We rent out stacking equipment to brick plants, and they keep asking for a robot instead of a crew. I want a six-axis palletising robot on its own pedestal, with a clamp that lifts a double row of bricks. Plan on 400 a year. Customers treat rented kit badly: grit everywhere, 0 to 45 °C, knocks, and whoever is on shift does the greasing.

The line presents 36 bricks on edge, 240 x 115 x 53 mm: two rows of eighteen, end to end, about 20 mm between the rows. Each row is two blocks of nine at 58 mm pitch, with 68 mm across the line's divider. They have to be set down with at least 12 mm of air between neighbours in a row. Bricks are about 2.5 kg dry, but allow 120 kg a lift for wet or heavy ones. The arm should be 210 kg class at the wrist, with an ISO 9409-1-160-6-M10 flange so we can hang other tools on it. Pallets and cars can stand anywhere round it. Brick undersides go from 0.5 m to 2 m above the floor, with the wrist 2 m out from the column's axis. The three main axes should do 80 degrees a second, and bricks should land within 1 mm of the taught spot. If power or air fails, nothing drops.

We move units by fork truck (forks 150 x 60 mm, up to 900 mm between centres), so keep the whole thing under 2 tonnes. The feet must fit a plinth 1.3 m square. Sites give us 400 V three-phase and air at 6 bar; the controller has its own cabinet and isn't part of this. I'd like build cost under 45,000 euros without the controller.

---

**What the arm has to hold**

The clamp gets a budget of 90 kg, so with 120 kg of bricks the flange carries 210 kg. The load's middle lies 555 mm out from the wrist centre, along the flange's axis (235 to the flange, 320 to the clamp's middle). Three cases size the drives:

- Wrist: 210 x 9.81 x 0.555 = 1,140 N m on J4 or J5.
- J3, forearm and clamp straight out: 210 x 9.81 x 1.835 = 3,780 N m, plus about 1,670 for the arm's own weight, so about 5,450.
- J2, everything stretched out: about 11,400 N m, an estimate until the castings are weighed.

**1. A serial arm, lifted to the middle of the stack**

J3 has its motor and reducer at the elbow. A parallel link would move them down to the shoulder, but it adds a long rod and more pivots in the grit. The lower arm is 1,075 mm; the wrist lies 1,280 out and 225 up from J3. The pedestal is 780 mm high, which puts J2 at 1,450, between the lowest and highest layers. With bricks at 0.5 m the wrist is at 787 mm and still reaches 2.27 m.

**2. Springs carry half of J2's load**

Each main axis has a 30 N m servo motor. Through 266:1 at 85% it holds 30 x 266 x 0.85 = 6,780 N m, far short of 11,400. A counterweight 0.5 m behind J2 would need 6,100 / (9.81 x 0.5) = 1,240 kg, which breaks the 2-tonne limit. A gas cylinder is lighter but loses pressure in a neglected rental unit. So three nested coil springs in a pivoting can pull on the lower arm 235 mm behind J2. At full forward lean they give 76 N/mm x 344 mm, plus 0.9 kN from the middle spring's extra length: 27 kN on a lever of 226 mm, or 6,100 N m. The drive's worst pose has the lower arm leaning only part of the way, where the springs pull less; about 6,400 N m is left for it there, again an estimate.

**3. Gearing between speed and torque**

At 4,000 rpm, J2's 266:1 gives 90 degrees a second. J1 (94/30 x 80) and J3 (250:1) give 96. Cycloidal reducers with preloaded bearings carry the joints directly and have little backlash, which the 1 mm target needs. J4 and J5 are rated at 1,600 N m against 1,140. J6 is rated at 1,200; the bricks' middle hangs 230 mm below its axis, so even a clamp tipped on its side asks under 210 x 9.81 x 0.23 = 474 N m. Using one motor size for J1 to J3 and another for J4 to J6 serves the cost aim and keeps spares simple.

**4. Wrist motors at the elbow**

Three 11 kg motors out at the wrist would add 33 x 9.81 x 1.3 = 420 N m to J3, which has none to spare. They stand close to J3's axis instead and drive through three concentric shafts; bevel pairs turn the corners to J5 and J6. The bevels have straight teeth, cheaper to set up at 400 a year than spiral ones.

Elbow and forearm are A356 for the same reason: iron weighs 2.7 times as much. The forearm tube, 146 outside and 122 inside, sees about 3,900 N m / 156,600 mm³ = 25 MPa at its root when at rest; emergency stops and fatigue are still to be worked out. Turret, lower arm and wrist are ductile iron, which takes knocks.

**5. Turning all the way round**

J1 turns 180 degrees each way. A fixed stop would cost its own width in travel, so the stop is a 25 mm S355 lever that swings 14 degrees to either side between buttresses on the base. In an overrun it folds and is replaced. It should take 5.5 kJ against 4.9 kJ at full speed and reach; both are estimates to be tested.

The harness goes up through a sealed pipe in J1. Its 0.6 m of twisting length sees 180 / 0.6 = 300 degrees a metre; the chosen cables bear 345.

**6. Every brick gets its own jaw**

One long jaw bar would clamp the longest bricks and let short ones slip. So eighteen hangers each carry two guided cylinders of 25 mm bore, and each cylinder draws a spring finger against one brick. At 0.6 MPa, less the return spring, that is 205 N. With friction of 0.4 on two faces it holds 164 N, five times a brick's 33 N share.

The hangers slide on two 25 mm rods in dry polymer-lined bushes, since oil would collect grit. Cylinders at each end pull the outermost hanger 80 mm, and each hanger takes the next along by a link pin after 10 mm. A scissor linkage would do the same with far more pivots to wear. The eight hangers that slide in each half weigh about 80 kg with their bricks and need 0.25 x 80 x 9.81 = 196 N; the two cylinders give 676 N at 0.25 MPa.

Bistable valves with check valves keep the jaws as they are when power or air goes.

**7. Moving it by fork truck**

Four tube pockets, 188 x 88 inside and 880 between centres, bolt to the base on 25 mm S355 plates. With 1,700 kg shared evenly by four, each plate bends at about 4.2 kN x 160 mm, or 40 MPa. If two bear it all, that's 80, against S355's 345.

**Making it, at 400 a year**

- Base, table, turret, lower arm, balancer can, elbow, forearm and wrist castings: sand-cast, cored where they are hollow, then machined. Patterns suit one of each per robot. They need draft, 3 mm of stock on machined faces and openings that carry the cores.
- Hangers, 7,200 a year: die-cast A380, webs of 4 mm, drafted both ways from the middle.
- Fingers, 21,600 a year: stamped from 3 mm spring steel. Grip pads, 28,800: die-cut rubber.
- Spur gears: hobbed 16MnCr5, hardened and ground. Bevels: milled and hardened.
- Shafts and pins: turned, bearing seats ground.
- Pedestal and clamp frame: S235 tube and plate, welded, faces machined afterwards.
- Hoods and most covers: cut sheet, bent where needed.
- Bought: reducers, motors, bearings, seals, cylinders, guide rods, valves, sockets.

**Putting it together and looking after it**

1. Weld the pedestal; bolt the J1 reducer, pipe and stop to the base, and the base to the pedestal.
2. Add table, centre gear and turret, then the J1 and J2 drives and the lower arm.
3. Close the balancer in a press and pin it on.
4. Fit the elbow, then the forearm with its shafts, then the wrist motors.
5. Build the wrist on the bench and bolt it to the J4 reducer.
6. Lay the harness, then close its six clamps, the covers and the hoods.
7. Screw the end brackets to the clamp frame, hang the linked hangers in it, push the guide rods through, and add the spreading cylinders and valves.
8. Grease, zero the axes, mount the clamp.

Gear rooms have grease inlets and outlets closed by nipples or plugs. A plate on the can's rear comes off for a jack that takes the springs' load.

**Check against the brief**

The model that follows still lacks the changes asked for here, chiefly jaws that close by spring, a lighter clamp, larger main motors and stronger J2 and J3 reducers. All hold up its release.

- 36 bricks, 120 kg a lift: met at the grip with air, to be shown again with springs; narrowly missed at the flange. 90 + 120 = 210 kg leaves nothing spare, and the finished clamp will come out over its 90 kg budget. Dry bricks, 90 kg, leave room. An aluminium clamp frame alone won't bring the clamp back to 90 kg with heavier grip cylinders, so the hangers must get lighter too; the frame's stiffness and welds have to be worked out.
- The line's pattern: met, with hangers at 58 mm, 68 across the divider, and 13 mm of middle finger and pads for the 20 mm gap.
- J2 in its worst pose and J3 with the forearm straight out: 3% and 11% over the reducers' ratings (6,200 and 4,900 N m). Both need stronger reducers. J3's motor can hold its load, 6,375 N m against 5,450; J2's has only 6% over an estimate, which the larger motor must widen.
- 0.5 to 2 m high at 2 m out: met, 2.27 m at the lowest layer.
- All round: met, 360 degrees.
- 80 degrees a second: J2 and J3 can't sustain it with a full load; J1 is to be tested. The gearing gives 90 on the slowest main axis, but lifting 120 kg through J2's worst pose would ask 6,400 x 1.4 / 0.85 = 10.5 kW of J2's 5.5 kW motor, which it can only give briefly. J3, forearm straight out, asks 5,450 x 1.4 / 0.85 = 9.0 kW. The main motors must be larger, though only in length, since J6's stands close above J3's, and chosen by the torque they give at that speed for a whole lift. J3's and its stronger reducer then add to J2's load, and J1's heavier rotor to the blow on its stop, whose lever has to be worked out again.
- Within 1 mm: to be tested. From 0 to 45 °C the 965 mm of aluminium beyond J3 alone grows 965 x 0.0000215 x 45 = 0.9 mm, so the controller must correct for heat.
- Air gaps of 12 mm: met, 15.
- ISO flange: met, six M10 on a 160 mm circle.
- Nothing drops: the motors' brakes and the valves are there for a supply failure; holding time is to be tested, and the brakes' torque specified: J2's needs over 6,400 / 266 = 24 N m. A burst hose can still release eighteen bricks, because one valve feeds a whole row. The grip cylinders must therefore close by spring and open by air; spring and bore have to be worked out for a heavy brick with the arm in motion.
- Under 2 tonnes: met, 1,240 + 370 + 90 = 1,700 kg, part estimated and with the clamp at its budget; 300 kg is left for its overrun and the larger main motors and reducers.
- Forks and plinth: met; the feet cover 980 x 1,100 mm.
- 400 V and 6 bar: met. The grip is worked out at the full 0.6 MPa, so pressure lost in the hoses comes off its fivefold margin; once springs close the jaws, it comes off the force that opens them.
- Grit, knocks, heat and cold: to be tested.
- Greasing by whoever is on shift: not shown; J6, the bevels in the wrist body and the wrist's side gears need nipples in place of plugs, and intervals must be set.
- Cost: not costed; the parts list must be priced against the 45,000 euros. Two motor sizes, straight bevels and sand castings serve it.
- Weak spot: the J2 and J3 buffers cushion only a slow run onto the stop. Controller limits and brakes must prevent a fast one. This stays open until buffers and stops are worked out for full speed and load. The controller must also keep the long clamp off the forearm near the ends of J5's travel.

design.py (build123d, millimetres) builds the pieces and their assembly, and ends with product, the parts list, where each made piece names the folder of its shop programs. Its other words: bodies: what moves as one, the first standing still; joins: how the copies of a body hold; joints: a tree, each at 0 in the pose drawn; stops: copies that meet at the end of a range; loops: pins that close a linkage; couples: gears, screws, belts and cables; followers: pushed along until they touch; springs: their two ends; order: each copy with the way it comes from, and how far; show: about six seconds of the product at work; stands: false if it is held, hung or bolted down; mounted: what a wall, door or bench holds; pushed: stays until it is moved on; yearly: how many are made in a year; spec: the ratings, loads, sizes and flows of such a product; drives: what moves each axis; tools: tool points with their payload; harnesses: wires and cables with their ends, holds and runs, cut to length; tolerances: datums, sizes and fits that matter, by piece. Part 1 of 6:

FILE: design.py
"""Six-axis brick palletising robot of the 210 kg class, on its pedestal, with a two-row brick clamp.

Links are drawn in their own frames: x forward, y to the robot's left, z up.
"""
import functools
import math
from typing import NamedTuple

from build123d import *


# ---------------------------------------------------------------- kinds of feature

class Seat(NamedTuple):
    """A machined round face or bore, from `over` above its plane to `depth` below; `cored` is open before."""
    plane: Plane
    d: float
    depth: float = 0
    cored: float = 0
    over: float = 0
    fit: bool = False


class Flat(NamedTuple):
    """A machined pad, pocket or keyseat, w by h with corners r; with `rim`, only a band that wide has metal."""
    plane: Plane
    w: float
    h: float
    r: float
    depth: float = 0
    over: float = 0
    rim: float = 0


class Spigot(NamedTuple):
    """A pilot of diameter d that is left standing on a machined shoulder; `over` is the stock on the shoulder, if less than the height."""
    plane: Plane
    d: float
    height: float
    outside: float
    over: float = 0


class Holes(NamedTuple):
    """Like holes: drill d and depth, the screw's size, the thread's depth, the counterbore's depth."""
    plane: Plane
    at: list
    d: float
    depth: float
    screw: int = 0
    thread: float = 0
    sink: float = 0
    reamed: bool = False


class Round(NamedTuple):
    """A turned piece: (diameter, z) along its outside and along its bore."""
    outside: list
    inside: list = ()


class Sheet(NamedTuple):
    """A face of a sheet piece: corners (x, y, radius), holes (x, y, d), flanges (edge, angle, Sheet), windows."""
    corners: list
    holes: list = ()
    flanges: list = ()
    windows: list = ()


class Gear(NamedTuple):
    blank: Round
    module: float
    teeth: int
    face: tuple
    keyway: tuple = ()


class Spline(NamedTuple):
    """Involute spline teeth from z0 to z1. On a shaft the hob runs out in a neck, from z = neck to the teeth."""
    module: float
    teeth: int
    z0: float
    z1: float
    neck: float = 0

    def d(self, modules):
        """The diameter that is so many modules over the pitch diameter: TIP, HUB or NECK."""
        return round(self.module * (self.teeth + modules), 1)

    def hub(self, z0, z1):
        return Spline(self.module, self.teeth, z0, z1)


class Motor(NamedTuple):
    square: float
    pilot: float
    pcd: float
    screw: int
    flange: float
    stator: float
    brake: float
    length: float
    cap: float
    shaft: float
    reach: float
    key: float
    o_ring: float
    end_screw: int


class Reducer(NamedTuple):
    """A cycloidal reducer: z = 0 is the back of the case's flange, +z the way to the output face."""
    d: float
    flange: float
    pilot: float
    back: float
    carrier: float
    out: float
    ring: list
    screw: int
    taps: list
    gear: Round
    drive: tuple = ()  # the input gear's keyway or spline
    nose: float = 0
    nests: list = ()  # bores in the carrier: diameter, from, to
    case_dowels: list = ()
    carrier_dowels: list = ()
    cranks: list = ()  # open crank bores, through which the grease passes


class AirCylinder(NamedTuple):
    """A round barrel between square caps; z is the height of its axis in the clamp."""
    bore: float
    rod: float
    barrel: float
    cap: float
    length: float
    z: float
    fixings: list
    screw: int


WAYS = {"+X": (1, 0, 0), "-X": (-1, 0, 0), "+Y": (0, 1, 0), "-Y": (0, -1, 0), "+Z": (0, 0, 1), "-Z": (0, 0, -1)}
PITCH = {3: 0.5, 4: 0.7, 5: 0.8, 6: 1, 8: 1.25, 10: 1.5, 12: 1.75, 16: 2, 20: 2.5, 24: 2, 36: 2}
CLEARANCE = {3: 3.4, 4: 4.5, 5: 5.5, 6: 6.6, 8: 9, 10: 11, 12: 13.5, 16: 17.5, 20: 22}
HEAD = {3: 5.5, 4: 7, 5: 8.5, 6: 10, 8: 13, 10: 16, 12: 18, 16: 24, 20: 30}
COUNTERBORE = {5: 10, 6: 11, 8: 15, 10: 18, 12: 20, 16: 26, 20: 33}
HEX_KEY = {3: 2.5, 4: 3, 5: 4, 6: 5, 8: 6, 10: 8, 12: 10, 16: 14, 20: 17}


def facing(way, x=0, y=0, z=0, across=None):
    return Plane((x, y, z), x_dir=WAYS[across or ("+Y" if "X" in way else "+X")], z_dir=WAYS[way])


def polar(r, angle, x=0, y=0):
    return x + r * math.cos(math.radians(angle)), y + r * math.sin(math.radians(angle))


def circle(pcd, count, first=0):
    return [polar(pcd / 2, first + 360 * i / count) for i in range(count)]


def groups(pcd, count, step, middles=(0, 120, 240)):
    return [polar(pcd / 2, middle + step * (i - (count - 1) / 2)) for middle in middles for i in range(count)]


def grid(xs, ys):
    return [(x, y) for x in xs for y in ys]


def both(size):
    return -size, size


def rect(x0, x1, y0, y1, r=0):
    return [(x0, y0, r), (x1, y0, r), (x1, y1, r), (x0, y1, r)]


def centred(w, h, r=0):
    return rect(-w / 2, w / 2, -h / 2, h / 2, r)


def mirrored(half):
    """An outline from its right half."""
    return [*half, *[(-x, *rest) for x, *rest in reversed(half)]]


def octagon(across, corner, r=0):
    a, b = across / 2, across / 2 - corner
    return [(a, -b, r), (a, b, r), (b, a, r), (-b, a, r), (-a, b, r), (-a, -b, r), (-b, -a, r), (b, -a, r)]


def steps(start, *lands):
    """(diameter, z) of a stepped shaft or bore; each land is (diameter, where it ends)."""
    starts = [start, *(end for _, end in lands)]
    return [point for z, (d, end) in zip(starts, lands) for point in ((d, z), (d, end))]


def tapped(plane, at, screw, thread):
    return Holes(plane, at, round(screw - PITCH[screw], 1), thread + math.ceil(2 * PITCH[screw]), screw, thread)


def cleared(plane, at, screw, depth, sink=0):
    return Holes(plane, at, CLEARANCE[screw], depth + 1, screw, sink=sink)


def port(plane, screw, depth):
    """A grease way, tapped for a nipple or a plug: right through, if the wall is thin."""
    return tapped(plane, [(0, 0)], screw, depth - 3 if depth < 30 else 1.5 * screw)._replace(depth=depth)


def reamed(plane, at, d, depth):
    return Holes(plane, at, d, depth, reamed=True)


def pierced(at, screw):
    return [(x, y, CLEARANCE[screw]) for x, y in at]


def leg(width, length, holes=(), flanges=(), r=0):
    return Sheet([(0, 0), (width, 0), (width, length, r), (0, length, r)], holes, flanges)


# ---------------------------------------------------------------- axes and pose

PEDESTAL_H = 780
J2_X, J2_Z = 312, 670
LOWER_ARM = 1075
J4_Z, FOREARM = 225, 1280
FLANGE_X = 235
POSE = {"J1": -47, "J2": 39, "J3": 23, "J4": 94, "J5": -92, "J6": -28}
TRAVEL = {"J1": (-180, 180), "J2": (-60, 76), "J3": (-150, 78), "J4": (-360, 360), "J5": (-125, 125), "J6": (-360, 360)}

STOCK = 3  # left on cast faces that are machined
DRAFT = 1
LEAD_IN = 0.5
PRESS = 0.05  # shaft over bore
K5 = 0.01  # the same for bearing seats, ISO 286 k5
S6 = 0.04  # the same for ground pins, ISO 286 s6
DOWEL_PRESS = 0.015  # the same for dowels, ISO 286 m6
SEAL_PRESS = 0.3  # the same for rubber-cased seals, DIN 3760
N7, P7 = 0.015, 0.03  # bores under size, ISO 286: for outer rings; for rings in aluminium and keyed wheels
H7 = 0.02  # a sliding bore over size
SLIP = 0.04  # shaft under bore
E7 = 0.06  # a plain bush's bore over size; pressing the bush in closes it by 0.04
F7 = {160: 0.08, 520: 0.15}  # the mean play of a large spigot, H7/f7, by its diameter
BACKLASH = 0.2
TOOLING = 8  # holes by which a casting is screwed to its fixture
PLUG, PLUG_L = 10, 12  # grub screws that seal grease ports, and such holes where they lead inside
NIPPLE, NIPPLE_L = 8, 5.5  # DIN 71412 A
CORD, GROOVE_W, GROOVE_DEPTH = 3.1, 4.1, 2.4  # O-rings JIS B 2401 G
KEY_W, KEY_H, KEY_L, KEY_DEPTH = 8, 5, 16, 3.1  # DIN 6885-3 A; a keyed wheel is shrunk on, and its fit alone carries the peak torque
# The wrist's drive is splined wherever it slides together; the splines have the gear hobs' 20 degree flanks
SPLINES = {"J4 shaft": Spline(1, 53, 835, 865.5, 826), "J5 shaft": Spline(0.8, 47, 1017, 1037, 1009), "J5 bevel wheel": Spline(1, 23, 90, 108, 81),
           "J6 bevel pinion": Spline(0.6, 26, 158, 176, 151), "Output bevel": Spline(1, 23, 66, 82, 57.5)}
TIP, HUB, NECK, SPLINE_PLAY = 2, -1, -3, 0.05
# Hardened washers under the screws that bear on aluminium: bore, outside, thickness. In aluminium M12 is tightened to 80 N m, M10 to 45
WASHERS = {12: (13, 24, 3), 10: (10.5, 20, 2)}

# ---------------------------------------------------------------- bought drives

MAIN_MOTOR = Motor(174, 114.3, 200, 12, 18, 155, 195, 232, 110, 35, 70, 10, 125, 8)
WRIST_MOTOR = Motor(130, 110, 145, 8, 12, 112, 145, 180, 72, 24, 44, 8, 115, 6)
SHAFT_SHOULDER, END_TAP = 8, 20  # a screw in the shaft's end and a cap draw each keyed pinion against the shaft's shoulder
MAIN_INPUT = Round(steps(-85, (55, 30)), steps(-85, (35 + SLIP, -35), (9, -15), (15, 30)))
# Reducers, gear covers and the castings between them are bedded in liquid gasket; each grease room has an inlet and an outlet
DRAIN_ANGLE = 135
# Hardened dowels, reamed in place, help the screws of the J3 case and the J6 carrier to bear an emergency stop, twice the drive's peak
CASE_DOWEL, CASE_DOWEL_L, CARRIER_DOWEL, CARRIER_DOWEL_L = 12, 50, 10, 30
J1_UNIT = Reducer(470, 42, 380, 55, 320, 50, circle(430, 16), 12, [(circle(270, 12), 16)],
                  Round(steps(-130, (130 + K5, -75), (170, -62), (130, 40)), steps(-130, (104, 40))), cranks=circle(200, 3, -DRAIN_ANGLE))
J2_UNIT = Reducer(370, 28, 310, 70, 270, 40, circle(340, 16), 12,
                  [(groups(225, 5, 15), 16), (groups(160, 2, 22), 16)], MAIN_INPUT, (10, 20.8, -85, -35))
J3_UNIT = Reducer(325, 28, 274, 60, 240, 40, circle(299, 16), 12,
                  [(groups(210, 5, 14), 12), (groups(155, 2, 24), 16)], MAIN_INPUT, (10, 20.8, -85, -35), case_dowels=circle(299, 4, 33.75))
J4_UNIT = Reducer(250, 55, 200, 10, 176, 62, circle(226, 12, 15), 10, [(groups(156, 5, 15, (90, 270)), 10)],
                  Round(steps(-7, (72, 56)), steps(-7, (SPLINES["J4 shaft"].d(HUB), 30), (46, 56))), SPLINES["J4 shaft"].hub(-7, 30))
J5_UNIT = Reducer(250, 22, 200, 18, 176, 52, circle(226, 12, 15), 10, [(groups(140, 6, 18, (90, 270)), 10)],
                  Round(steps(-17, (36, 50)), steps(-17, (11, 14), (6.6, 24), (SPLINES["J5 bevel wheel"].d(HUB), 50))),
                  SPLINES["J5 bevel wheel"].hub(24, 50), 22, [(68, 49, 52)])
J6_UNIT = Reducer(215, 42, 170, 11, 148, 47, circle(193, 12, 15), 8, [(circle(124, 8, 22.5), 10)],
                  Round(steps(8, (36, 46)), steps(8, (SPLINES["Output bevel"].d(HUB), 32), (6.6, 39), (11, 46))),
                  SPLINES["Output bevel"].hub(8, 32), carrier_dowels=circle(124, 4, 45),
                  nests=[(62 - N7, -11, 8), (54, 8, 10)])  # the input bearing's seat, relieved so that only the outer ring touches its floor
BEARINGS = {"6826": (130, 165, 18), "6011": (55, 90, 18), "6908": (40, 62, 12), "6005": (25, 47, 12), "3010": (50, 80, 23),
            "3003": (17, 35, 14), "6206": (30, 62, 16), "6912": (60, 85, 13)}

# ---------------------------------------------------------------- pedestal

PEDESTAL_W, TUBE, TUBE_WALL, BOX_RAIL_WALL, PLATE = 740, 100, 5, 8, 25
LEG_AT = (PEDESTAL_W - TUBE) / 2
TOP_Z = PEDESTAL_H + 1 - PLATE
RAIL_Z = (115, 340, 605)
LEG_L, RAIL_L, POST_L = TOP_Z - PLATE, PEDESTAL_W - 2 * TUBE, TOP_Z - RAIL_Z[2] - TUBE / 2
FOOT_X = 370
FOOT_PLATE = Sheet(centred(240, 1100, 10), [(70, y, 26) for y in (-500, -160, 160, 500)])
JACK_TAPS = tapped(facing("+Z", z=PLATE), grid([0], both(460)), 20, PLATE + 5)
ANCHORS = grid(both(283), both(184)) + grid(both(184), both(283))
TOP_PLATE = Sheet(centred(PEDESTAL_W, PEDESTAL_W, 10), windows=[octagon(540, 125, 20)])  # the way to the board and the J1 harness
TOP_TOOLING = Holes(facing("+Z", z=PLATE), grid(both(345), both(345)), TOOLING, PLATE + 1)
TOP_CUTS = [Flat(facing("+Z", z=PLATE), 668, 780, 11, 1, rim=280), tapped(facing("+Z", z=PLATE - 1), ANCHORS, 20, PLATE + 5)]
BOX_W, BOX_H, BOX_D, BOX_X, BOX_Z = 460, 300, 210, 20, (RAIL_Z[1] + RAIL_Z[2]) / 2
BOX_GLANDS = (-90, -10)
BOX_FIXINGS = grid(both(190), both(RAIL_Z[2] - BOX_Z))

# ---------------------------------------------------------------- base

BASE_W, BASE_REAR, BASE_FOOT, BASE_BLOCK, BASE_DECK, BASE_TOP = 610, 465, 35, 55, 173, 205
J1_Z = 250
FORK_FIXINGS = [(280, 238), (238, 280)]
FORK_W, FORK_H, FORK_L, FORK_WALL, FORK_X, FORK_Y, FORK_T = 200, 100, 150, 6, 440, 305, 25
FORK_PLATE = Sheet(rect(218, 550, 218, 388, 12), pierced(FORK_FIXINGS, 16))
PANEL_Z, PANEL_T = 92, 3
PANEL_FIXINGS = grid((-130, 0, 130), both(68))
BASE_TOOLING = tapped(facing("+Z", z=BASE_TOP - 2), circle(512, 4, -22.5), PLUG, 32)
EARTH_AT, EARTH_LUG_T = facing("+Z", -425, 95, 177), 1
ANCHOR_HOLES = cleared(facing("+Z", z=BASE_FOOT), ANCHORS, 20, BASE_FOOT + STOCK, 2)
J1_CARRIER_HOLES = cleared(facing("-Z", z=BASE_DECK), J1_UNIT.taps[0][0], 16, 35)
PIPE_FIXINGS = circle(124, 4)
STRAP_FIXINGS = grid([0], both(48))
BASE_CLAMP = Plane(Rot(0, 0, 22) * facing("-Z", 0, 212, BASE_DECK).location)
# A sheet, bedded in sealant in a rebate of the sole, shuts the base; it comes out through the pedestal
REBATE_Z, LIP_Z = 12, 26
FLOOR_FIXINGS = grid(both(250), both(140)) + grid(both(140), both(250))
BASE_FLOOR = Sheet(octagon(534, 126, 20), pierced(FLOOR_FIXINGS, 6))
TIE_POST_AT, TIE_POST_L = facing("-Z", -170, -140, BASE_DECK + 2), 120
# The J1 stop swings in a pocket between two buttresses on the base's left side, so that the table's lug stops a degree past 180 either way.
# Its heel bears on the pocket's wall; the screw stands in a cross slot and only keeps it in. The lever holds the drive's peak elastically.
# In an overrun it is the fuse: it folds over the buttress at 7 to 9 kN m, takes up to 5.5 kJ before the lug can pass, and is then replaced
SWING_AT, SWING_T, SWING_R, SWING_L, SWING_TAPER, SWING, SWING_RIB = facing("+Y", 0, 300, 55, "-X"), 25, 35, 262, 4, 14, 90
SWING_STOP = Sheet([(side * (SWING_R - y * math.tan(math.radians(SWING_TAPER))), y, r) for side in (1, -1) for y, r in ((-SWING_R, 34), (SWING_L, 10))[::side]],
                   windows=[centred(26, 20.5, 10)])
SWING_GAP = (SWING_R + SWING_RIB * math.sin(math.radians(SWING - SWING_TAPER))) / math.cos(math.radians(SWING - SWING_TAPER))
SWING_POCKET = [(side * x, y, r) for side in (1, -1) for x, y, r in ((30.5, -37, 20), (SWING_GAP, SWING_RIB, 0), (SWING_GAP + 54, SWING_RIB + 36, 0))[::side]]
BUTTRESS_W, BUTTRESS_H = 290, 176
# Grease goes in above J1, sinks through the reducer, and leaves by a channel under its carrier and a hole to the base's rear corner
DRAIN_PLUG, DRAIN_PLUG_L = 16, 16
DRAIN_CHANNEL = Flat(Plane(Rot(0, 0, DRAIN_ANGLE) * Pos(104, 0, BASE_TOP - 5)), 98, 14, 6.5, 10)
DRAIN = port(Plane(Rot(0, 0, DRAIN_ANGLE) * facing("+X", 286.5, 0, 187).location), DRAIN_PLUG, 143.5)
BASE_CUTS = [
    Flat(facing("-Z", -80, 12), 796, 664, 12, over=STOCK, rim=220),
    tapped(facing("-Z", z=REBATE_Z), FLOOR_FIXINGS, 6, 12),
    tapped(TIE_POST_AT, [(0, 0)], 6, 12),
    tapped(SWING_AT, [(0, 0)], 16, 27),
    Seat(facing("-Z", z=BASE_DECK), 340, cored=80, over=8),
    J1_CARRIER_HOLES,
    tapped(facing("-Z", z=BASE_DECK), PIPE_FIXINGS, 6, 14),
    tapped(BASE_CLAMP, STRAP_FIXINGS, 6, 14),
    Seat(facing("+Z", z=BASE_TOP), 500, cored=80, over=STOCK),
    Seat(facing("+Z", z=BASE_TOP), J1_UNIT.carrier + H7, 5, 80, fit=True),
    Seat(facing("+Z", z=BASE_TOP - 5), 100, 28, 90, fit=True),
    DRAIN_CHANNEL, DRAIN,
    *[Flat(facing("+Z", x, y, BASE_BLOCK), 104, 104, 11, over=STOCK) for x, y in grid(both(264), both(264))],
    ANCHOR_HOLES,
    Seat(EARTH_AT, 32, over=2), tapped(EARTH_AT, [(0, 0)], 8, 20),
    tapped(facing("+Z", z=BASE_BLOCK), [(i * x, j * y) for i, j in grid(both(1), both(1)) for x, y in FORK_FIXINGS], 16, 30),
    tapped(facing("-X", -BASE_REAR, 0, PANEL_Z), PANEL_FIXINGS, 6, 12)]
PIPE_BORE, PIPE_L = 88, 230
CABLE_PIPE = Round(steps(0, (140, 8), (100 - SLIP, PIPE_L)), steps(0, (PIPE_BORE, PIPE_L)))
# The harness slides on a bush at each mouth; a bead on the bush's thin skirt snaps into a groove of the pipe
SKIRT_L, BEAD_AT, BEAD_H, BEAD_PLAY = 28, 22, 0.4, 0.2
PIPE_BUSH = Round([(PIPE_BORE - 1, -SKIRT_L), *steps(-BEAD_AT - 1, (PIPE_BORE + 2 * BEAD_H, 0), (98, 8))],
                  [*steps(-SKIRT_L, (85, -16)), (78, -8), (78, 0), (80, 4), (85, 7), (92, 8)])
PIPE_BUSH_NECK = (PIPE_BORE - BEAD_PLAY, -BEAD_AT, 0)
PIPE_GROOVES = [(PIPE_BORE + 2, *ends) for ends in ((BEAD_AT - BEAD_PLAY, SKIRT_L), (PIPE_L - SKIRT_L, PIPE_L - BEAD_AT + BEAD_PLAY))]
PIPE_HOLES = cleared(facing("-Z"), PIPE_FIXINGS, 6, 8)
POWER_AT, SIGNAL_AT, AIR_AT, TOOL_AT, BATTERY_AT = (-42, -27), (-72, 27), (-12, 27), (20, 27), (78, 0)
# Bulkhead housings of EN 175301-801, sizes 24 B and 6 B: place, length of the 35 wide cut-out, pitch of the fixings
SOCKETS = {"Panel socket": (POWER_AT, 112, 130), "Signal socket": (SIGNAL_AT, 52, 70)}
SOCKET_W, SOCKET_FIXINGS = 35, {name: grid(both(pitch / 2), both(16)) for name, (_, _, pitch) in SOCKETS.items()}
BATTERY_FIXINGS = grid(both(28), both(46))
BASE_PANEL = Sheet(centred(284, 156, 8),
                   pierced(PANEL_FIXINGS, 6) + [(*AIR_AT, 20.2), (*TOOL_AT, 16.2)]
                   + pierced([(x + at[0], y + at[1]) for name, (at, _, _) in SOCKETS.items() for x, y in SOCKET_FIXINGS[name]], 4)
                   + pierced([(x + BATTERY_AT[0], y) for x, y in BATTERY_FIXINGS], 4),
                   windows=[rect(x - cut / 2, x + cut / 2, y - SOCKET_W / 2, y + SOCKET_W / 2, 3) for (x, y), cut, _ in SOCKETS.values()]
                   + [rect(BATTERY_AT[0] - 37, BATTERY_AT[0] + 37, -38, 38, 3)])
BOARD_W, BOARD_H, BOARD_T, BOARD_X, BOARD_Y, BOARD_Z = 120, 60, 1.6, -60, -215, 150
BOARD_FIXINGS = grid(both(55), both(25))
ENCODER_PINS = {axis: ["+5V", "0V", f"{axis}_DATA+", f"{axis}_DATA-", "BACKUP", "SCREEN"] for axis in POSE}
TRUNK_PINS = ["+5V", "0V"] * 3 + [net for pins in ENCODER_PINS.values() for net in pins[2:4]] + ["SCREEN"]
BASE_CUTS.append(tapped(facing("-Z", BOARD_X, BOARD_Y, BASE_DECK + 2), BOARD_FIXINGS, 3, 8))

# ---------------------------------------------------------------- table and turret

TABLE_D, TABLE_FLOOR, TABLE_TOP, TABLE_RIBS = 620, 280, 362, 32
TURRET_FIXINGS = circle(584, 16, 11.25)[:-1]
TABLE_TOOLING = tapped(facing("+Z", z=TABLE_FLOOR + 12), circle(486, 4, 45), PLUG, 18)._replace(depth=50)
J1_CASE_HOLES = cleared(facing("+Z", z=TABLE_FLOOR), J1_UNIT.ring, 12, 33)
# The turret's spigot enters the table before the centre gear's bearing enters the turret, and a dowel clocks it
TURRET_PILOT, TURRET_PILOT_H, TABLE_DOWEL = 520, 20, polar(292, -11.25)
J1_VENT = port(Plane(Rot(0, 0, -360 / TABLE_RIBS) * facing("+X", 271.5, 0, 299).location), PLUG, 27)
DOG_R, DOG = 326, [(J1_Z + 2, 22), (342, 50), (TABLE_TOP + STOCK, 51)]  # the lug that meets the J1 stop: (z, half width)
DOG_ROOT = [(-120, -230), (-40, -292, 20), (40, -292, 20), (120, -230), (0, -260)]  # spreads its load into the wall, and passes inside the stop
TABLE_CUTS = [
    Seat(facing("+Z", z=TABLE_TOP), 670, cored=500, over=2 * STOCK),
    Seat(facing("+Z", z=TABLE_FLOOR), 460, cored=360, over=12),
    J1_CASE_HOLES,
    tapped(facing("+Z", z=TABLE_TOP), TURRET_FIXINGS, 12, 28),
    Seat(facing("+Z", z=TABLE_TOP), TURRET_PILOT, TURRET_PILOT_H + 1, 508, fit=True),
    reamed(facing("+Z", z=TABLE_TOP), [TABLE_DOWEL], 12, 16),
    J1_VENT,
    Seat(facing("-Z", z=J1_Z), 472, cored=360, over=STOCK),
    Seat(facing("-Z", z=J1_Z), J1_UNIT.pilot + H7, 31, 372, fit=True)]
CENTRE_GEAR = Gear(Round(steps(0, (288, 25)), steps(0, (130 + SLIP, 25))), 3, 94, (0, 25))
CENTRE_GEAR_HOLES = cleared(facing("+Z", z=25), circle(152, 6), 8, 25, 9)
CENTRE_GEAR_TOOLING = Holes(facing("+Z", z=25), circle(230, 4), TOOLING, 26)
J1_PINION = Gear(Round(steps(SHAFT_SHOULDER, (56, 52), (96, 83)), steps(SHAFT_SHOULDER, (35 + H7, 83))), 3, 30, (52, 83), (10, 20.8))
J1_PINION_CAP = Round(steps(MAIN_MOTOR.reach + 1, (34.5, J1_PINION.face[1]), (46, 87)))
BEARING_SPACER = Round(steps(0, (141, 11.8)), steps(0, (130.2, 11.8)))
J1_MOTOR_AT = polar(CENTRE_GEAR.module * (CENTRE_GEAR.teeth + J1_PINION.teeth) / 2, -108)
FLOOR_Z, J1_MOTOR_Z = 392, 405
CHEEK_D, CHEEK_Y, J2_Y = 410, -110, 20
MOTOR_SETBACK = 105  # from a main reducer's flange to its motor's face
TRUNNION_X, TRUNNION_Z, BALANCER_Y, CRANK = -180, 650, 180, 235
BRACKET_IN, BRACKET_OUT = 165, 215  # from the balancer's middle
BRACKET_MIDDLE, BRACKET_PANEL, COVE = (BRACKET_IN + BRACKET_OUT) / 2 + STOCK, 4, 14
STOP_R, STOP_Y, BUFFER_H = 255, 24, 16
# The rear buffer meets the arm half a degree past its travel, and has 6 mm to give before the arm reaches the balancer
STOPS = [facing("-Y", J2_X, STOP_Y, J2_Z).location * Rot(0, 0, angle) * Pos(STOP_R, -way * BUFFER_H) * Rot(-way * 90, 0, 0)
         for angle, way in ((-39, 1), (124.5, -1))]
TURRET_TOOLING = Holes(facing("+Z", z=FLOOR_Z), [(-215, 290), (190, 305), (-60, 335), (205, -275)], TOOLING, 36)
TURRET_HOLES = cleared(facing("+Z", z=FLOOR_Z), TURRET_FIXINGS, 12, 33)
TRUNNION_FIXINGS = circle(72, 4, 45)
SHOULDER_HOOD_FIXINGS = grid(both(60), [122])
CHEEK_RIBS, CHEEK_RIB_W = (140, 222), 34
# The cheek grows out of the floor in a flared skirt: z, back x, front x, outer y, inner y, corner
CHEEK_SKIRT = [(388, 74, 296, -138, 46, 56), (402, 88, 312, -122, 33, 48), (424, 95, 368, -114, 25, 44), (456, 98, 428, -110, 21, 42),
               (496, 100, 454, -107, 20, 46), (544, 102, 458, -106, 20, 54), (600, 105, 446, -105, 20, 58), (670, 110, 430, -104, 20, 58)]
# The skirt is cored under the drum. An outer wall closes its front to a box, which carries the swing of J1
# The hollow and its mouth: corners from J2, their radius, depth
CHEEK_HOLLOWS = [([(-160, -254), (-20, -254), (68, -218), (100, -160), (0, 0), (-160, -60)], 12, 72),
                 ([(-160, -254), (-56, -254), (0, -180), (-160, -60)], 18, 140)]
OPTION_PAD = facing("+Y", 90, 406, 458, "+Z")  # for the user's cable bracket
FLOOR_CLAMP = Pos(75, 205, FLOOR_Z) * Rot(0, 0, 48)
CHEEK_CLAMP = facing("-X", 90, -44, 700, "+Z")  # high up, so that 0.6 m of the harness lies along J1
TURRET_INLETS = [port(facing("+Z", -190, -110, FLOOR_Z), NIPPLE, 34), port(facing("-Y", J2_X, CHEEK_Y, J2_Z - 122), NIPPLE, 60)]
TURRET_CUTS = [
    Seat(facing("-Z", z=TABLE_TOP - TURRET_PILOT_H), TURRET_PILOT + 10, cored=490, over=STOCK),
    Spigot(facing("-Z", z=TABLE_TOP - STOCK), TURRET_PILOT + 1, TURRET_PILOT_H - STOCK, TURRET_PILOT + 8),
    Spigot(facing("-Z", z=TABLE_TOP), TURRET_PILOT - F7[TURRET_PILOT], TURRET_PILOT_H, 630, STOCK),
    Seat(facing("-Z", z=TABLE_TOP), 486, cored=100, over=STOCK),
    reamed(facing("-Z", *TABLE_DOWEL, TABLE_TOP), [(0, 0)], 12, 14),
    *TURRET_INLETS,
    Seat(facing("-Z", z=TABLE_TOP), 165 + H7, 18, 100, fit=True),
    Seat(facing("-Z", z=TABLE_TOP + 18), 150, 2, 100),
    Seat(facing("-Z", z=TABLE_TOP + 20), 120, 12, 106, fit=True),
    Flat(facing("+Z", *J1_MOTOR_AT, J1_MOTOR_Z), 184, 184, 11, over=STOCK),
    Seat(facing("+Z", *J1_MOTOR_AT, J1_MOTOR_Z), MAIN_MOTOR.pilot + H7, 44, 106, fit=True),
    tapped(facing("+Z", *J1_MOTOR_AT, J1_MOTOR_Z), circle(MAIN_MOTOR.pcd, 4, 45), 12, 22),
    TURRET_HOLES,
    *[tapped(pad, STRAP_FIXINGS, 6, 14) for pad in (Plane(FLOOR_CLAMP), CHEEK_CLAMP)],
    Seat(facing("+Y", J2_X, J2_Y, J2_Z), 376, cored=290, over=STOCK),
    Seat(facing("+Y", J2_X, J2_Y, J2_Z), J2_UNIT.pilot + H7, 74, 302, fit=True),
    tapped(facing("+Y", J2_X, J2_Y, J2_Z), J2_UNIT.ring, 12, 24),
    Flat(facing("-Y", J2_X, J2_Y - MOTOR_SETBACK, J2_Z), 184, 184, 11, over=STOCK),
    Seat(facing("-Y", J2_X, J2_Y - MOTOR_SETBACK, J2_Z), MAIN_MOTOR.pilot + H7, 32, 106, fit=True),
    tapped(facing("-Y", J2_X, J2_Y - MOTOR_SETBACK, J2_Z), circle(MAIN_MOTOR.pcd, 4, 45), 12, 20),
    tapped(facing("-Y", J2_X, CHEEK_Y, J2_Z), SHOULDER_HOOD_FIXINGS, 6, 14),
    *[cut for way, side in (("+Y", 1), ("-Y", -1)) for face in [facing(way, TRUNNION_X, BALANCER_Y + side * BRACKET_OUT, TRUNNION_Z)]
      for cut in (Seat(face, 100, over=6), Seat(face, 50, 52, fit=True), tapped(face, TRUNNION_FIXINGS, 8, 18))],
    tapped(OPTION_PAD, grid(both(28), [0]), 10, 20),
    *[tapped(Plane(stop), [(0, 0)], 10, 20) for stop in STOPS]]

# ---------------------------------------------------------------- balancer

CAN_D, CAN_BORE, CAN_REAR, CAN_FRONT, CAN_FLANGE, CAN_CORNER, CAN_BOSS = 292, 268, -450, 165, 320, 70, 164
CAN_PILOT = 284
# The pivots are hardened, ground pins in grooved bronze bushes, greased through the pins and shut by dust seals
TRUNNION_SEAT, TRUNNION_BUSH_L, DUST_SEAL_W, WIPER = 25, 20, 4, (50, 58, 5)
CAN_FIXINGS = grid(both(96), both(134)) + grid(both(134), both(96))
CAN_CUTS = [
    Seat(facing("+X", CAN_FRONT + 4), 300, cored=250, over=2 * STOCK),
    Spigot(facing("+X", CAN_FRONT), CAN_PILOT - 0.2, 4, 384),
    tapped(facing("+X", CAN_FRONT), CAN_FIXINGS, 12, 34),
    *[cut for way, side in (("+Y", 1), ("-Y", -1)) for face in [facing(way, 0, side * CAN_BOSS)]
      for cut in (Seat(face, 96, over=5), Seat(face, 48, TRUNNION_SEAT, fit=True))],
    tapped(facing("-X", CAN_REAR), circle(130, 4, 45), 6, 20)]
CAN_COVER = Sheet(centred(150, 150, 74), pierced(circle(130, 4, 45), 6))  # a service jack goes in here to take the springs' load
END_PLATE_T = 25
END_PLATE_HOLES = cleared(facing("+Z", z=END_PLATE_T), CAN_FIXINGS, 12, END_PLATE_T, 13)
END_PLATE_TOOLING = Holes(facing("+Z", z=END_PLATE_T), grid(both(115), both(115)), TOOLING, END_PLATE_T + 1)
END_PLATE_CUTS = [Seat(facing("-Z"), CAN_PILOT, 5, 50, fit=True), Seat(facing("-Z", z=5), 64, END_PLATE_T - 4.5, 50, fit=True), END_PLATE_HOLES]
END_PLATE = Sheet(octagon(CAN_FLANGE, CAN_CORNER, 20), [(0, 0, 58)])
GUIDE_BUSH = Round(steps(-60, (92, 5), (64 + PRESS, END_PLATE_T + 3)), steps(-60, (50, END_PLATE_T - 2), (WIPER[1], END_PLATE_T + 3)))
# A nipple in the plate feeds a grease chamber in the bush, through a hole in its collar
GUIDE_INLET, GUIDE_GROOVE = port(facing("+Z", 40, 0, END_PLATE_T), NIPPLE, END_PLATE_T + 2), (80, -12, -3)
GUIDE_WAY = Holes(GUIDE_INLET.plane.offset(5 - END_PLATE_T), [(-3, 0)], 5, 12)
ROD_SHOULDER, ROD_L = 60, 572  # from the eye's middle; between the shoulders
ROD_D = 50 - 2 * SLIP
BALANCER_ROD = Round(steps(-ROD_L - 56, (36, -ROD_L), (ROD_D, 0), (24, 34)))  # its threads are locked with adhesive
SPRING_SEAT = Round(steps(-22, (260, 0), (122, 14)), steps(-22, (36.5, 0), (100, 14)))
# Wire, outside, coils and free length of three nested springs, shot-peened and with ground ends; the middle one is wound left-handed
SPRINGS = {"Outer spring": (24, 258, 7.5, 645), "Middle spring": (19, 202, 10, 685), "Inner spring": (16, 156, 12.5, 645)}
EYE_D, EYE_W, THREAD_RELIEF = 80, 50, 6
EYE_OUTLINE = [(-ROD_SHOULDER, -27, 3), (-15, -EYE_D / 2, 30), (EYE_D / 2, -EYE_D / 2, 39), (EYE_D / 2, EYE_D / 2, 39), (-15, EYE_D / 2, 30), (-ROD_SHOULDER, 27, 3)]
EYE_CUTS = [Seat(facing("+Z", z=EYE_W / 2), 44, EYE_W + 1, fit=True), Holes(facing("-X", -ROD_SHOULDER), [(0, 0)], 22, 52, 24, 47),
            Seat(facing("-X", -ROD_SHOULDER), 26, THREAD_RELIEF)]
TRUNNION = Round(steps(CAN_BOSS - BRACKET_OUT - TRUNNION_SEAT + 0.2, (40 - SLIP, CAN_BOSS - BRACKET_OUT + 1), (50 - SLIP, 0), (92, 10)))
TRUNNION_WAYS = [port(facing("+Z", z=10), NIPPLE, 79), Holes(facing("+Y", 0, 20, -65), [(0, 0)], 4, 20)]
TRUNNION_HOLES = cleared(facing("+Z", z=10), TRUNNION_FIXINGS, 8, 10)
CRANK_AT = polar(CRANK, 180 - POSE["J2"], J2_X - TRUNNION_X, J2_Z - TRUNNION_Z)
BALANCER_REACH, BALANCER_TILT = math.hypot(*CRANK_AT), math.degrees(math.atan2(CRANK_AT[1], CRANK_AT[0]))
SEAT_X = BALANCER_REACH - ROD_SHOULDER - ROD_L
SPRING_L = CAN_FRONT + 5 - SEAT_X
EAR_IN, EAR_OUT = 28, 56  # from the balancer's middle
CRANK_PIN = Round(steps(-2 * EAR_OUT, (36 - SLIP, 0), (72, 6)))
CRANK_PIN_HOLES = cleared(facing("+Z", z=6), circle(56, 4, 45), 6, 6)
CRANK_PIN_WAYS = [port(facing("+Z", z=6), NIPPLE, EAR_OUT + 10), Holes(facing("+X", 18, 0, -EAR_OUT), [(0, 0)], 4, 18)]

# ---------------------------------------------------------------- lower arm

# z, back x, front x, inner y, outer y; the shin's back is hollowed to lean over the balancer
ARM_SHIN = [(0, -184, 184, 56, 226), (140, -112, 164, 56, 238), (270, -79, 142, 58, 282), (400, -102, 128, 80, 325)]
ARM_THIGH = [ARM_SHIN[-1], (560, -107, 120, 118, 325), (720, -110, 116, 151, 325), (860, -120, 118, 176, 325),
             (970, -146, 142, 204, 322), (LOWER_ARM, -170, 170, 210, 318)]
ARM_WALL, ARM_EDGE, ARM_FACE = 12, 24, 325
HUB_D, HUB_IN, HUB_OUT, HUB_FLOOR = 380, 54, 232, 160
HEAD_D, HEAD_IN, HEAD_FLOOR = 350, 205, 305
J3_Y = 172
CABLE_X = 15
# A lug inside the head carries the buffers of J3, which meet the elbow's gusset and ear a degree past the ends of its travel
ELBOW_STOP_R, ELBOW_STOP_Y, ELBOW_STOP_ANGLES, ELBOW_BUFFERS = 202, 156, (-50, -73), grid(both(14), [0])
ELBOW_STOPS = [facing("-Y", 0, ELBOW_STOP_Y, LOWER_ARM).location * Rot(0, 0, angle) * Pos(ELBOW_STOP_R, -way * BUFFER_H) * Rot(-way * 90, 0, 0)
               for angle, way in zip(ELBOW_STOP_ANGLES, (1, -1))]
ELBOW_STOP_FACES = ELBOW_STOP_ANGLES[0] + TRAVEL["J3"][1] + 1, ELBOW_STOP_ANGLES[1] + TRAVEL["J3"][0] - 1
ARM_CLAMPS = [facing("+Y", CABLE_X, y, z, "+Z") for y, z in ((292, 265), (ARM_FACE, 830))]
ARM_COVER_AT = facing("+Y", CABLE_X, ARM_FACE, 510, "+Z")
ARM_COVER_FIXINGS = grid(both(92), both(60))
ARM_COVER = Sheet(centred(220, 146, 8), pierced(ARM_COVER_FIXINGS, 6))
ARM_BOSSES = [facing("+Y", x, y, z) for x, y, z in ((-55, ARM_FACE + 3, 880), (-80, ARM_FACE + 3, 680), (-55, 262, 195))]  # for the user's hose brackets
ARM_TIE_PADS = [facing("+Y", 72, y, z, "+Z") for y, z in ((317, 340), (ARM_FACE + 3, 778))]  # for cable ties at the window's ends
GREASE_PORTS = [tapped(facing("+Y", 0, y, z), grid(both(24), [0]), 10, 40) for y, z in ((100, 0), (ARM_FACE + 2, LOWER_ARM))]
ARM_TOOLING = [Holes(facing("-Y", CABLE_X, y, z), grid(both(28), [0]), TOOLING, 26) for y, z in ((70, 380), (145, 720))]
WINDOW_L, WINDOW_W, WINDOW_R = 470, 80, 35
# The cable window is a trough, whose floor keeps the box closed in torsion; two openings bear the core and let the fixture's screws in
TROUGH_FLOOR, TROUGH_OPENING, TROUGH_FILLET = facing("+Y", CABLE_X, 270, 545, "+Z"), 70, 4
J2_CARRIER_HOLES = [cleared(facing("+Y", 0, HUB_FLOOR), at, screw, 106, 4) for at, screw in J2_UNIT.taps]
J3_CARRIER_HOLES = [cleared(facing("+Y", 0, HEAD_FLOOR, LOWER_ARM, "-Z"), at, screw, 100, screw + 1) for at, screw in J3_UNIT.taps]
EAR_FACE = facing("+Y", -CRANK, BALANCER_Y + EAR_OUT)
ARM_CUTS = [
    Seat(facing("-Y", 0, HUB_IN), 400, cored=90, over=STOCK),
    Seat(facing("-Y", 0, HUB_IN), J2_UNIT.carrier + H7, J2_Y + J2_UNIT.out - HUB_IN, 90, fit=True),
    Seat(facing("-Y", 0, HEAD_IN, LOWER_ARM), 340, cored=90, over=30),
    Seat(facing("-Y", 0, HEAD_IN, LOWER_ARM), J3_UNIT.carrier + H7, J3_Y + J3_UNIT.out - HEAD_IN, 90, fit=True),
    *J2_CARRIER_HOLES, *J3_CARRIER_HOLES,
    *[tapped(Plane(stop), ELBOW_BUFFERS, 8, 15) for stop in ELBOW_STOPS],
    Seat(EAR_FACE, 78, over=STOCK), Seat(EAR_FACE, 36, 2 * EAR_OUT + 2, fit=True), tapped(EAR_FACE, CRANK_PIN_HOLES.at, 6, 14),
    Flat(ARM_COVER_AT, 236, 160, 11, over=4), tapped(ARM_COVER_AT, ARM_COVER_FIXINGS, 6, 16),
    *[tapped(boss, [(0, 0)], 8, 20) for boss in ARM_BOSSES],
    *[tapped(pad, grid(both(12), [0]), 6, 9) for pad in ARM_TIE_PADS],
    tapped(facing("+Y", 0, ARM_FACE + 2, LOWER_ARM, "-Z"), circle(300, 16)[2:-1], 10, 15),
    *[cut for pad in ARM_CLAMPS for cut in (Flat(pad, 72, 136, 11, over=2 * STOCK), tapped(pad, STRAP_FIXINGS, 6, 16))]]
STRAP_T, BUSH_W, BUSH_L, BUNDLE_D, SLEEVE_D = 2, 60, 50, 29, 24
BUSH_SQUEEZE = 1.5  # a bush's bore is a little under the bare bundle, and its strap presses it onto its pad by this much; the loose sleeves end short of it
STRAP_SIDE = leg(BUSH_L, BUSH_W - 3 * STRAP_T, flanges=[(2, 90, leg(BUSH_L, 24, pierced([(BUSH_L / 2, 14)], 6), r=4))])
CABLE_STRAP = Sheet(centred(BUSH_L, BUSH_W - 2 * STRAP_T), flanges=[(0, -90, STRAP_SIDE), (2, -90, STRAP_SIDE)])

# ---------------------------------------------------------------- elbow and forearm

DRUM_D, ELBOW_Y, FLANK_OUT, ELBOW_TOP, ELBOW_CHIN = 340, 140, 165, 368, -120
MOTOR_X, MOTOR_PLATE_T, GEAR_ROOM_END, FOREARM_X, J4_X = 128, 18, 244, 266, 965
GEAR_ROOM_X = MOTOR_X + MOTOR_PLATE_T
WRIST_MODULE, PINION_TEETH = 2.5, 21
# Each of the wrist's shafts is located by its rear bearing, and floats in its spline. The bearings of J5 and J6 lie in the wheels of J4 and J5:
# a circlip shuts the outer ring in, and the nose of the shaft's own wheel holds the inner ring against its shoulder
J5_BEARING, J6_BEARING = (88, 100), (49, 61)
CIRCLIPS = {"J4": (62, 2, 7.3, 5.5), "J5": (47, 1.75, 6.4, 4.4)}  # DIN 472: bore, thickness, height of the lugs and of the back
CIRCLIP_GROOVES = {"J4": Seat(facing("+Z", z=J5_BEARING[0]), 65, 2.15), "J5": Seat(facing("+Z", z=J6_BEARING[0]), 49.5, 1.85)}
# Wheels and pinions in the elbow's gear room, z from the wrist motors' face
WHEELS = {"J4": Gear(Round(steps(81, (80, 93), (140, 113), (66, 130)), steps(81, (62 - N7, J5_BEARING[1]), (55 - P7, 130))),
                     WRIST_MODULE, 54, (93, 113), (KEY_W, 29.5)),
          "J5": Gear(Round(steps(43, (66, 59), (140, 79), (56, 84), (43.5, J5_BEARING[0])), steps(43, (47 - N7, J6_BEARING[1]), (40 - P7, J5_BEARING[0]))),
                     WRIST_MODULE, 54, (59, 79), (KEY_W, 22)),
          "J6": Gear(Round(steps(22, (87.5, 42), (38, 45), (28.5, J6_BEARING[0])), steps(22, (25 - P7, J6_BEARING[0]))), WRIST_MODULE, 33, (22, 42), (KEY_W, 14.5))}
# The long pinions of J4 and J5 run at their far ends in a needle bearing, on a hardened pin in the gear room's front wall
PINION_END, PINION_BEARING, STEADIED = 114, 102, ("J4", "J5")
PINION_SEAT = WRIST_MOTOR.reach + 1
PINION_CAP = Round(steps(PINION_SEAT, (29, PINION_SEAT + 5)))
STEADIED_BORE = steps(SHAFT_SHOULDER, (24 + H7, PINION_SEAT), (30, PINION_BEARING), (32 - N7, PINION_END))
PINION_BLANKS = {"J4": Round(steps(SHAFT_SHOULDER, (40, 92), (57.5, PINION_END)), STEADIED_BORE),
                 "J5": Round(steps(SHAFT_SHOULDER, (40, 58), (57.5, 80), (40, PINION_END)), STEADIED_BORE),
                 "J6": Round(steps(SHAFT_SHOULDER, (40, 21), (57.5, 43), (40, PINION_SEAT)), steps(SHAFT_SHOULDER, (24 + H7, PINION_SEAT)))}
PINIONS = {axis: Gear(PINION_BLANKS[axis], WRIST_MODULE, PINION_TEETH, (wheel.face[0] - 1, wheel.face[1] + 1), (8, 15.3)) for axis, wheel in WHEELS.items()}
PINION_PIN = Round(steps(PINION_BEARING + 0.5, (25 - K5, GEAR_ROOM_END - MOTOR_X), (16 + PRESS, FOREARM_X - MOTOR_X - 1)))
WRIST_MOTOR_AT = {axis: polar(WRIST_MODULE * (WHEELS[axis].teeth + PINION_TEETH) / 2, angle) for axis, angle in (("J4", 45), ("J5", 135), ("J6", 270))}
MOTOR_PLATE = [(-134, -136, 14), (70, -136, 8), (70, -34, 6), (134, -34, 14), (134, 136, 14), (-134, 136, 14)]
MOTOR_PLATE_FIXINGS = grid(both(125), (32, 100)) + [(0, 127), (-125, -50), (-122, -123), (-80, -126), (85, -23), (122, -22)]
MOTOR_PLATE_HOLES = cleared(facing("-Z"), [(x, -y) for x, y in MOTOR_PLATE_FIXINGS], 8, MOTOR_PLATE_T, 9)
PLATE_DOWELS = reamed(facing("-Z"), grid(both(125), [-5]), 8, MOTOR_PLATE_T)  # they hold the three centre distances
MOTOR_PLATE_CUTS = [MOTOR_PLATE_HOLES, *[cut for at in WRIST_MOTOR_AT.values() for cut in (
    Seat(facing("-Z", *at), WRIST_MOTOR.pilot + H7, 6, fit=True), Seat(facing("-Z", *at, 6), 64, MOTOR_PLATE_T - 5.5))]]
MOTOR_PLATE_TAPS = [tapped(facing("-Z", *at), circle(WRIST_MOTOR.pcd, 4, 45), 8, MOTOR_PLATE_T + 3) for at in WRIST_MOTOR_AT.values()]
GEAR_ROOM_LAND = [(-134, -136, 14), (46, -136, 8), (46, -34, 1), (134, -34, 14), (134, 136, 14), (-134, 136, 14)]
GEAR_ROOM_MOUTH = [(-115, -116, 30), (35, -116, 20), (35, -32, 10), (58, -10, 10), (115, -10, 30), (115, 116, 30), (-115, 116, 30)]
FOREARM_FIXINGS = circle(235, 12, 15)
ELBOW_PANEL_AT = facing("+X", 246, -10, -45)
ELBOW_PANEL_FIXINGS = grid(both(62), both(42))
ELBOW_AIR_AT, ELBOW_TOOL_AT = (-25, 0), (20, 0)
ELBOW_PANEL = Sheet(centred(144, 104, 8), pierced(ELBOW_PANEL_FIXINGS, 6) + [(*ELBOW_AIR_AT, 20.2), (*ELBOW_TOOL_AT, 16.2)])
HOOD_FIXINGS = grid([200], both(80))
HOOD_TOP, HOOD_REAR, HOOD_FRONT, HOOD_Y, HOOD_T = 396, -96, 240, 146, 1.5
HOOD_SIDE_TAPS = tapped(facing("-Y", 0, -HOOD_Y - HOOD_T), grid([200], (215, 330)), 6, 14)
ELBOW_BRACKET_AT = facing("+Y", 218, FLANK_OUT, 240, "+Z")
ELBOW_BRACKET_FIXINGS = grid(both(40), [0])
# A gusset and a raised flank outside it take the J3 moment from the drum into the gear box
GUSSET_IN, GUSSET_TOP, FLANK_IN = 74, 186, 136
# A coved haunch between the cable mouth and the motor plate braces the gear box against the swing of J1
HAUNCH, HAUNCH_Z, HAUNCH_H = [(80, 90), (170, 90), (170, -30), (154, -30), (136, 58, 60), (80, 72)], 4, 74
J3_PORTS = [port(facing("-Y", x, J3_Y - MOTOR_SETBACK + 2, z), screw, 46) for x, z, screw in ((-108, 0, NIPPLE), (0, 108, PLUG), (0, -108, PLUG))]
GEAR_ROOM_PORTS = [port(facing("+X", 253, 102 * side, J4_Z + 103 * side), screw, 16) for side, screw in ((-1, NIPPLE), (1, PLUG))]

ELBOW_CUTS = [
    Seat(facing("+Y", 0, J3_Y), 350, cored=255, over=STOCK),
    Seat(facing("+Y", 0, J3_Y), J3_UNIT.pilot + H7, 61, 262, fit=True),
    tapped(facing("+Y", 0, J3_Y), J3_UNIT.ring, 12, 34),
    reamed(facing("+Y", 0, J3_Y), J3_UNIT.case_dowels, CASE_DOWEL, CASE_DOWEL_L / 2),
    tapped(ELBOW_BRACKET_AT, ELBOW_BRACKET_FIXINGS, 6, 14),
    Flat(facing("-Y", 0, J3_Y - MOTOR_SETBACK), 184, 184, 11, over=STOCK),
    Seat(facing("-Y", 0, J3_Y - MOTOR_SETBACK), MAIN_MOTOR.pilot + H7, 45, 104, fit=True),
    tapped(facing("-Y", 0, J3_Y - MOTOR_SETBACK), circle(MAIN_MOTOR.pcd, 4, 45), 12, 22),
    Flat(facing("-X", GEAR_ROOM_X, -51, J4_Z), 196, 290, 11, over=STOCK),
    Flat(facing("-X", GEAR_ROOM_X, 80, J4_Z + 55), 110, 180, 11, over=STOCK),
    tapped(facing("-X", GEAR_ROOM_X, 0, J4_Z), MOTOR_PLATE_HOLES.at, 8, 20),
    reamed(facing("-X", GEAR_ROOM_X, 0, J4_Z), PLATE_DOWELS.at, 8, 12),
    Seat(facing("+X", FOREARM_X, 0, J4_Z), 290, cored=140, over=2 * STOCK),
    Seat(facing("+X", FOREARM_X, 0, J4_Z), 160, 24, 152, fit=True),
    tapped(facing("+X", FOREARM_X, 0, J4_Z), FOREARM_FIXINGS, 12, 28),
    *[Seat(facing("+X", FOREARM_X, y, J4_Z + z), 16, FOREARM_X - GEAR_ROOM_END + 1, fit=True) for y, z in map(WRIST_MOTOR_AT.get, STEADIED)],
    *J3_PORTS, *GEAR_ROOM_PORTS, *[Seat(cut.plane, 14, over=6) for cut in GEAR_ROOM_PORTS],
    Flat(ELBOW_PANEL_AT, 160, 120, 11, over=STOCK),
    tapped(ELBOW_PANEL_AT, ELBOW_PANEL_FIXINGS, 6, 20),
    tapped(facing("+Z", z=HOOD_TOP), HOOD_FIXINGS, 6, 14), HOOD_SIDE_TAPS]
FOREARM_SKIN = [(166, FOREARM_X - 11), (166, FOREARM_X - STOCK), (275, FOREARM_X - STOCK), (275, 287), (269, 292), (196, 292), (184, 300), (178, 335),
                (152, 365), (146, 380), (146, 860), (152, 875), (170, 888), (172, 925), (190, 940), (244, 941), (250, 945), (250, J4_X + STOCK)]
SEAL_X, SHAFT_SEAL = 892, (55, 72, 8)  # a web with a seal keeps the J4 reducer's grease out of the tube
ROOT_SEAL_X, ROOT_SEAL = 286, (58, 80, 8)  # and one behind the root's bearing, the elbow's grease
FOREARM_CORE = [(72, FOREARM_X - 60), (72, ROOT_SEAL_X + 4), (142, 294), (148, 335), (122, 372), (122, SEAL_X - 13, 8), (62, SEAL_X - 12), (62, SEAL_X),
                (144, SEAL_X, 6), (144, J4_X + 60)]
J4_INLET = port(facing("-Z", 910, 0, -88), NIPPLE, 23)
FOREARM_SPOT_FACE = Spigot(facing("+X", 291), 210, 1, 280)
FOREARM_HOLES = cleared(facing("-X", FOREARM_X), FOREARM_FIXINGS, 12, 26)
FOREARM_TOOLING = Holes(facing("-X", FOREARM_X - STOCK), circle(264, 12), 5, 30)
RETAINER_TAPS = tapped(facing("-X", FOREARM_X - 8), circle(106, 3), 6, 14)
CLIP_X, ROOT_CLIP_X, CLIP_Z, CLIP_RISE, HOSE_D = (460, 635, 810), 480, 88, 14, 30
TRUMPET_Z, TRUMPET_R, TRUMPET_SWEEP = 45, 70, 50  # the bell mouth over which the hose bends where it reaches the clamp
FOREARM_ROOT = [
    Seat(facing("-X", FOREARM_X - 8), 170, cored=68, over=STOCK),
    Spigot(facing("-X", FOREARM_X), 160 - F7[160], 8, 284),
    Seat(facing("-X", FOREARM_X - 8), 90 - P7, 18, 72, fit=True),
    Seat(facing("-X", FOREARM_X + 10), ROOT_SEAL[1], ROOT_SEAL_X - FOREARM_X - 10, 72, fit=True)]
FOREARM_CUTS = [
    Seat(facing("+X", J4_X), 252, cored=136, over=6),
    Seat(facing("+X", J4_X), J4_UNIT.pilot + H7, 12, 136, fit=True),
    tapped(facing("+X", J4_X), J4_UNIT.ring, 10, 29),
    Seat(facing("+X", SEAL_X), *SHAFT_SEAL[1:], 62, fit=True),
    J4_INLET,
    tapped(facing("+Z", z=CLIP_Z), grid(CLIP_X, [0]), 8, 14),
    tapped(facing("-Z", z=-CLIP_Z), [(ROOT_CLIP_X, 0)], 8, 14)]
SHAFT_ENDS = {"J4": SPLINES["J4 shaft"].z1, "J5": SPLINES["J5 shaft"].z1, "J6": 1017}
SHAFTS = {"J4": Round(steps(J5_BEARING[1] + 1, (55 + K5, 148), (ROOT_SEAL[0] - SLIP, SEAL_X - MOTOR_X - 20), (55 - SLIP, SHAFT_ENDS["J4"])),
                      steps(J5_BEARING[1] + 1, (45, SHAFT_ENDS["J4"]))),
          "J5": Round(steps(J6_BEARING[1] + 1, (40 + K5, J5_BEARING[1]), (42, SHAFT_ENDS["J5"] - 47), (40 - SLIP, SPLINES["J5 shaft"].neck),
                            (SPLINES["J5 shaft"].d(TIP), SHAFT_ENDS["J5"])),
                      steps(J6_BEARING[1] + 1, (30, SHAFT_ENDS["J5"]))),
          "J6": Round(steps(22, (25 + K5, J6_BEARING[1]), (27, SHAFT_ENDS["J6"])),
                      steps(22, (15, SHAFT_ENDS["J6"] - 21), (17, SHAFT_ENDS["J6"])))}
SHAFT_KEYS = {"J4": (55, 113), "J5": (40, 72), "J6": (25, 34)}
SPLINE_HUBS = {"J6 shaft": SPLINES["J6 bevel pinion"].hub(SHAFT_ENDS["J6"] - 43, SHAFT_ENDS["J6"] - 21), "J5 bevel pinion": SPLINES["J5 shaft"].hub(113, 137)}
HOOD_L, HOOD_W, HOOD_H = HOOD_FRONT - HOOD_REAR, 2 * HOOD_Y, 215
ELBOW_HOOD = Sheet(rect(HOOD_REAR, HOOD_FRONT, -HOOD_Y, HOOD_Y), pierced(HOOD_FIXINGS, 6), [
    (1, -60, leg(HOOD_W, 26)),
    (3, -90, leg(HOOD_W, 160)),
    (0, -90, leg(HOOD_L, HOOD_H, pierced([(HOOD_FRONT - x, HOOD_TOP - HOOD_T - z) for x, z in HOOD_SIDE_TAPS.at], 6), r=6)),
    (2, -90, Sheet([(0, 0), (HOOD_L, 0), (HOOD_L, 78, 6), (224, 78, 6), (224, 120, 6), (150, 120, 6), (150, HOOD_H, 6), (0, HOOD_H, 6)]))])
SHOULDER_HOOD_L, SHOULDER_HOOD_W, SHOULDER_HOOD_Z = 212, 196, 96
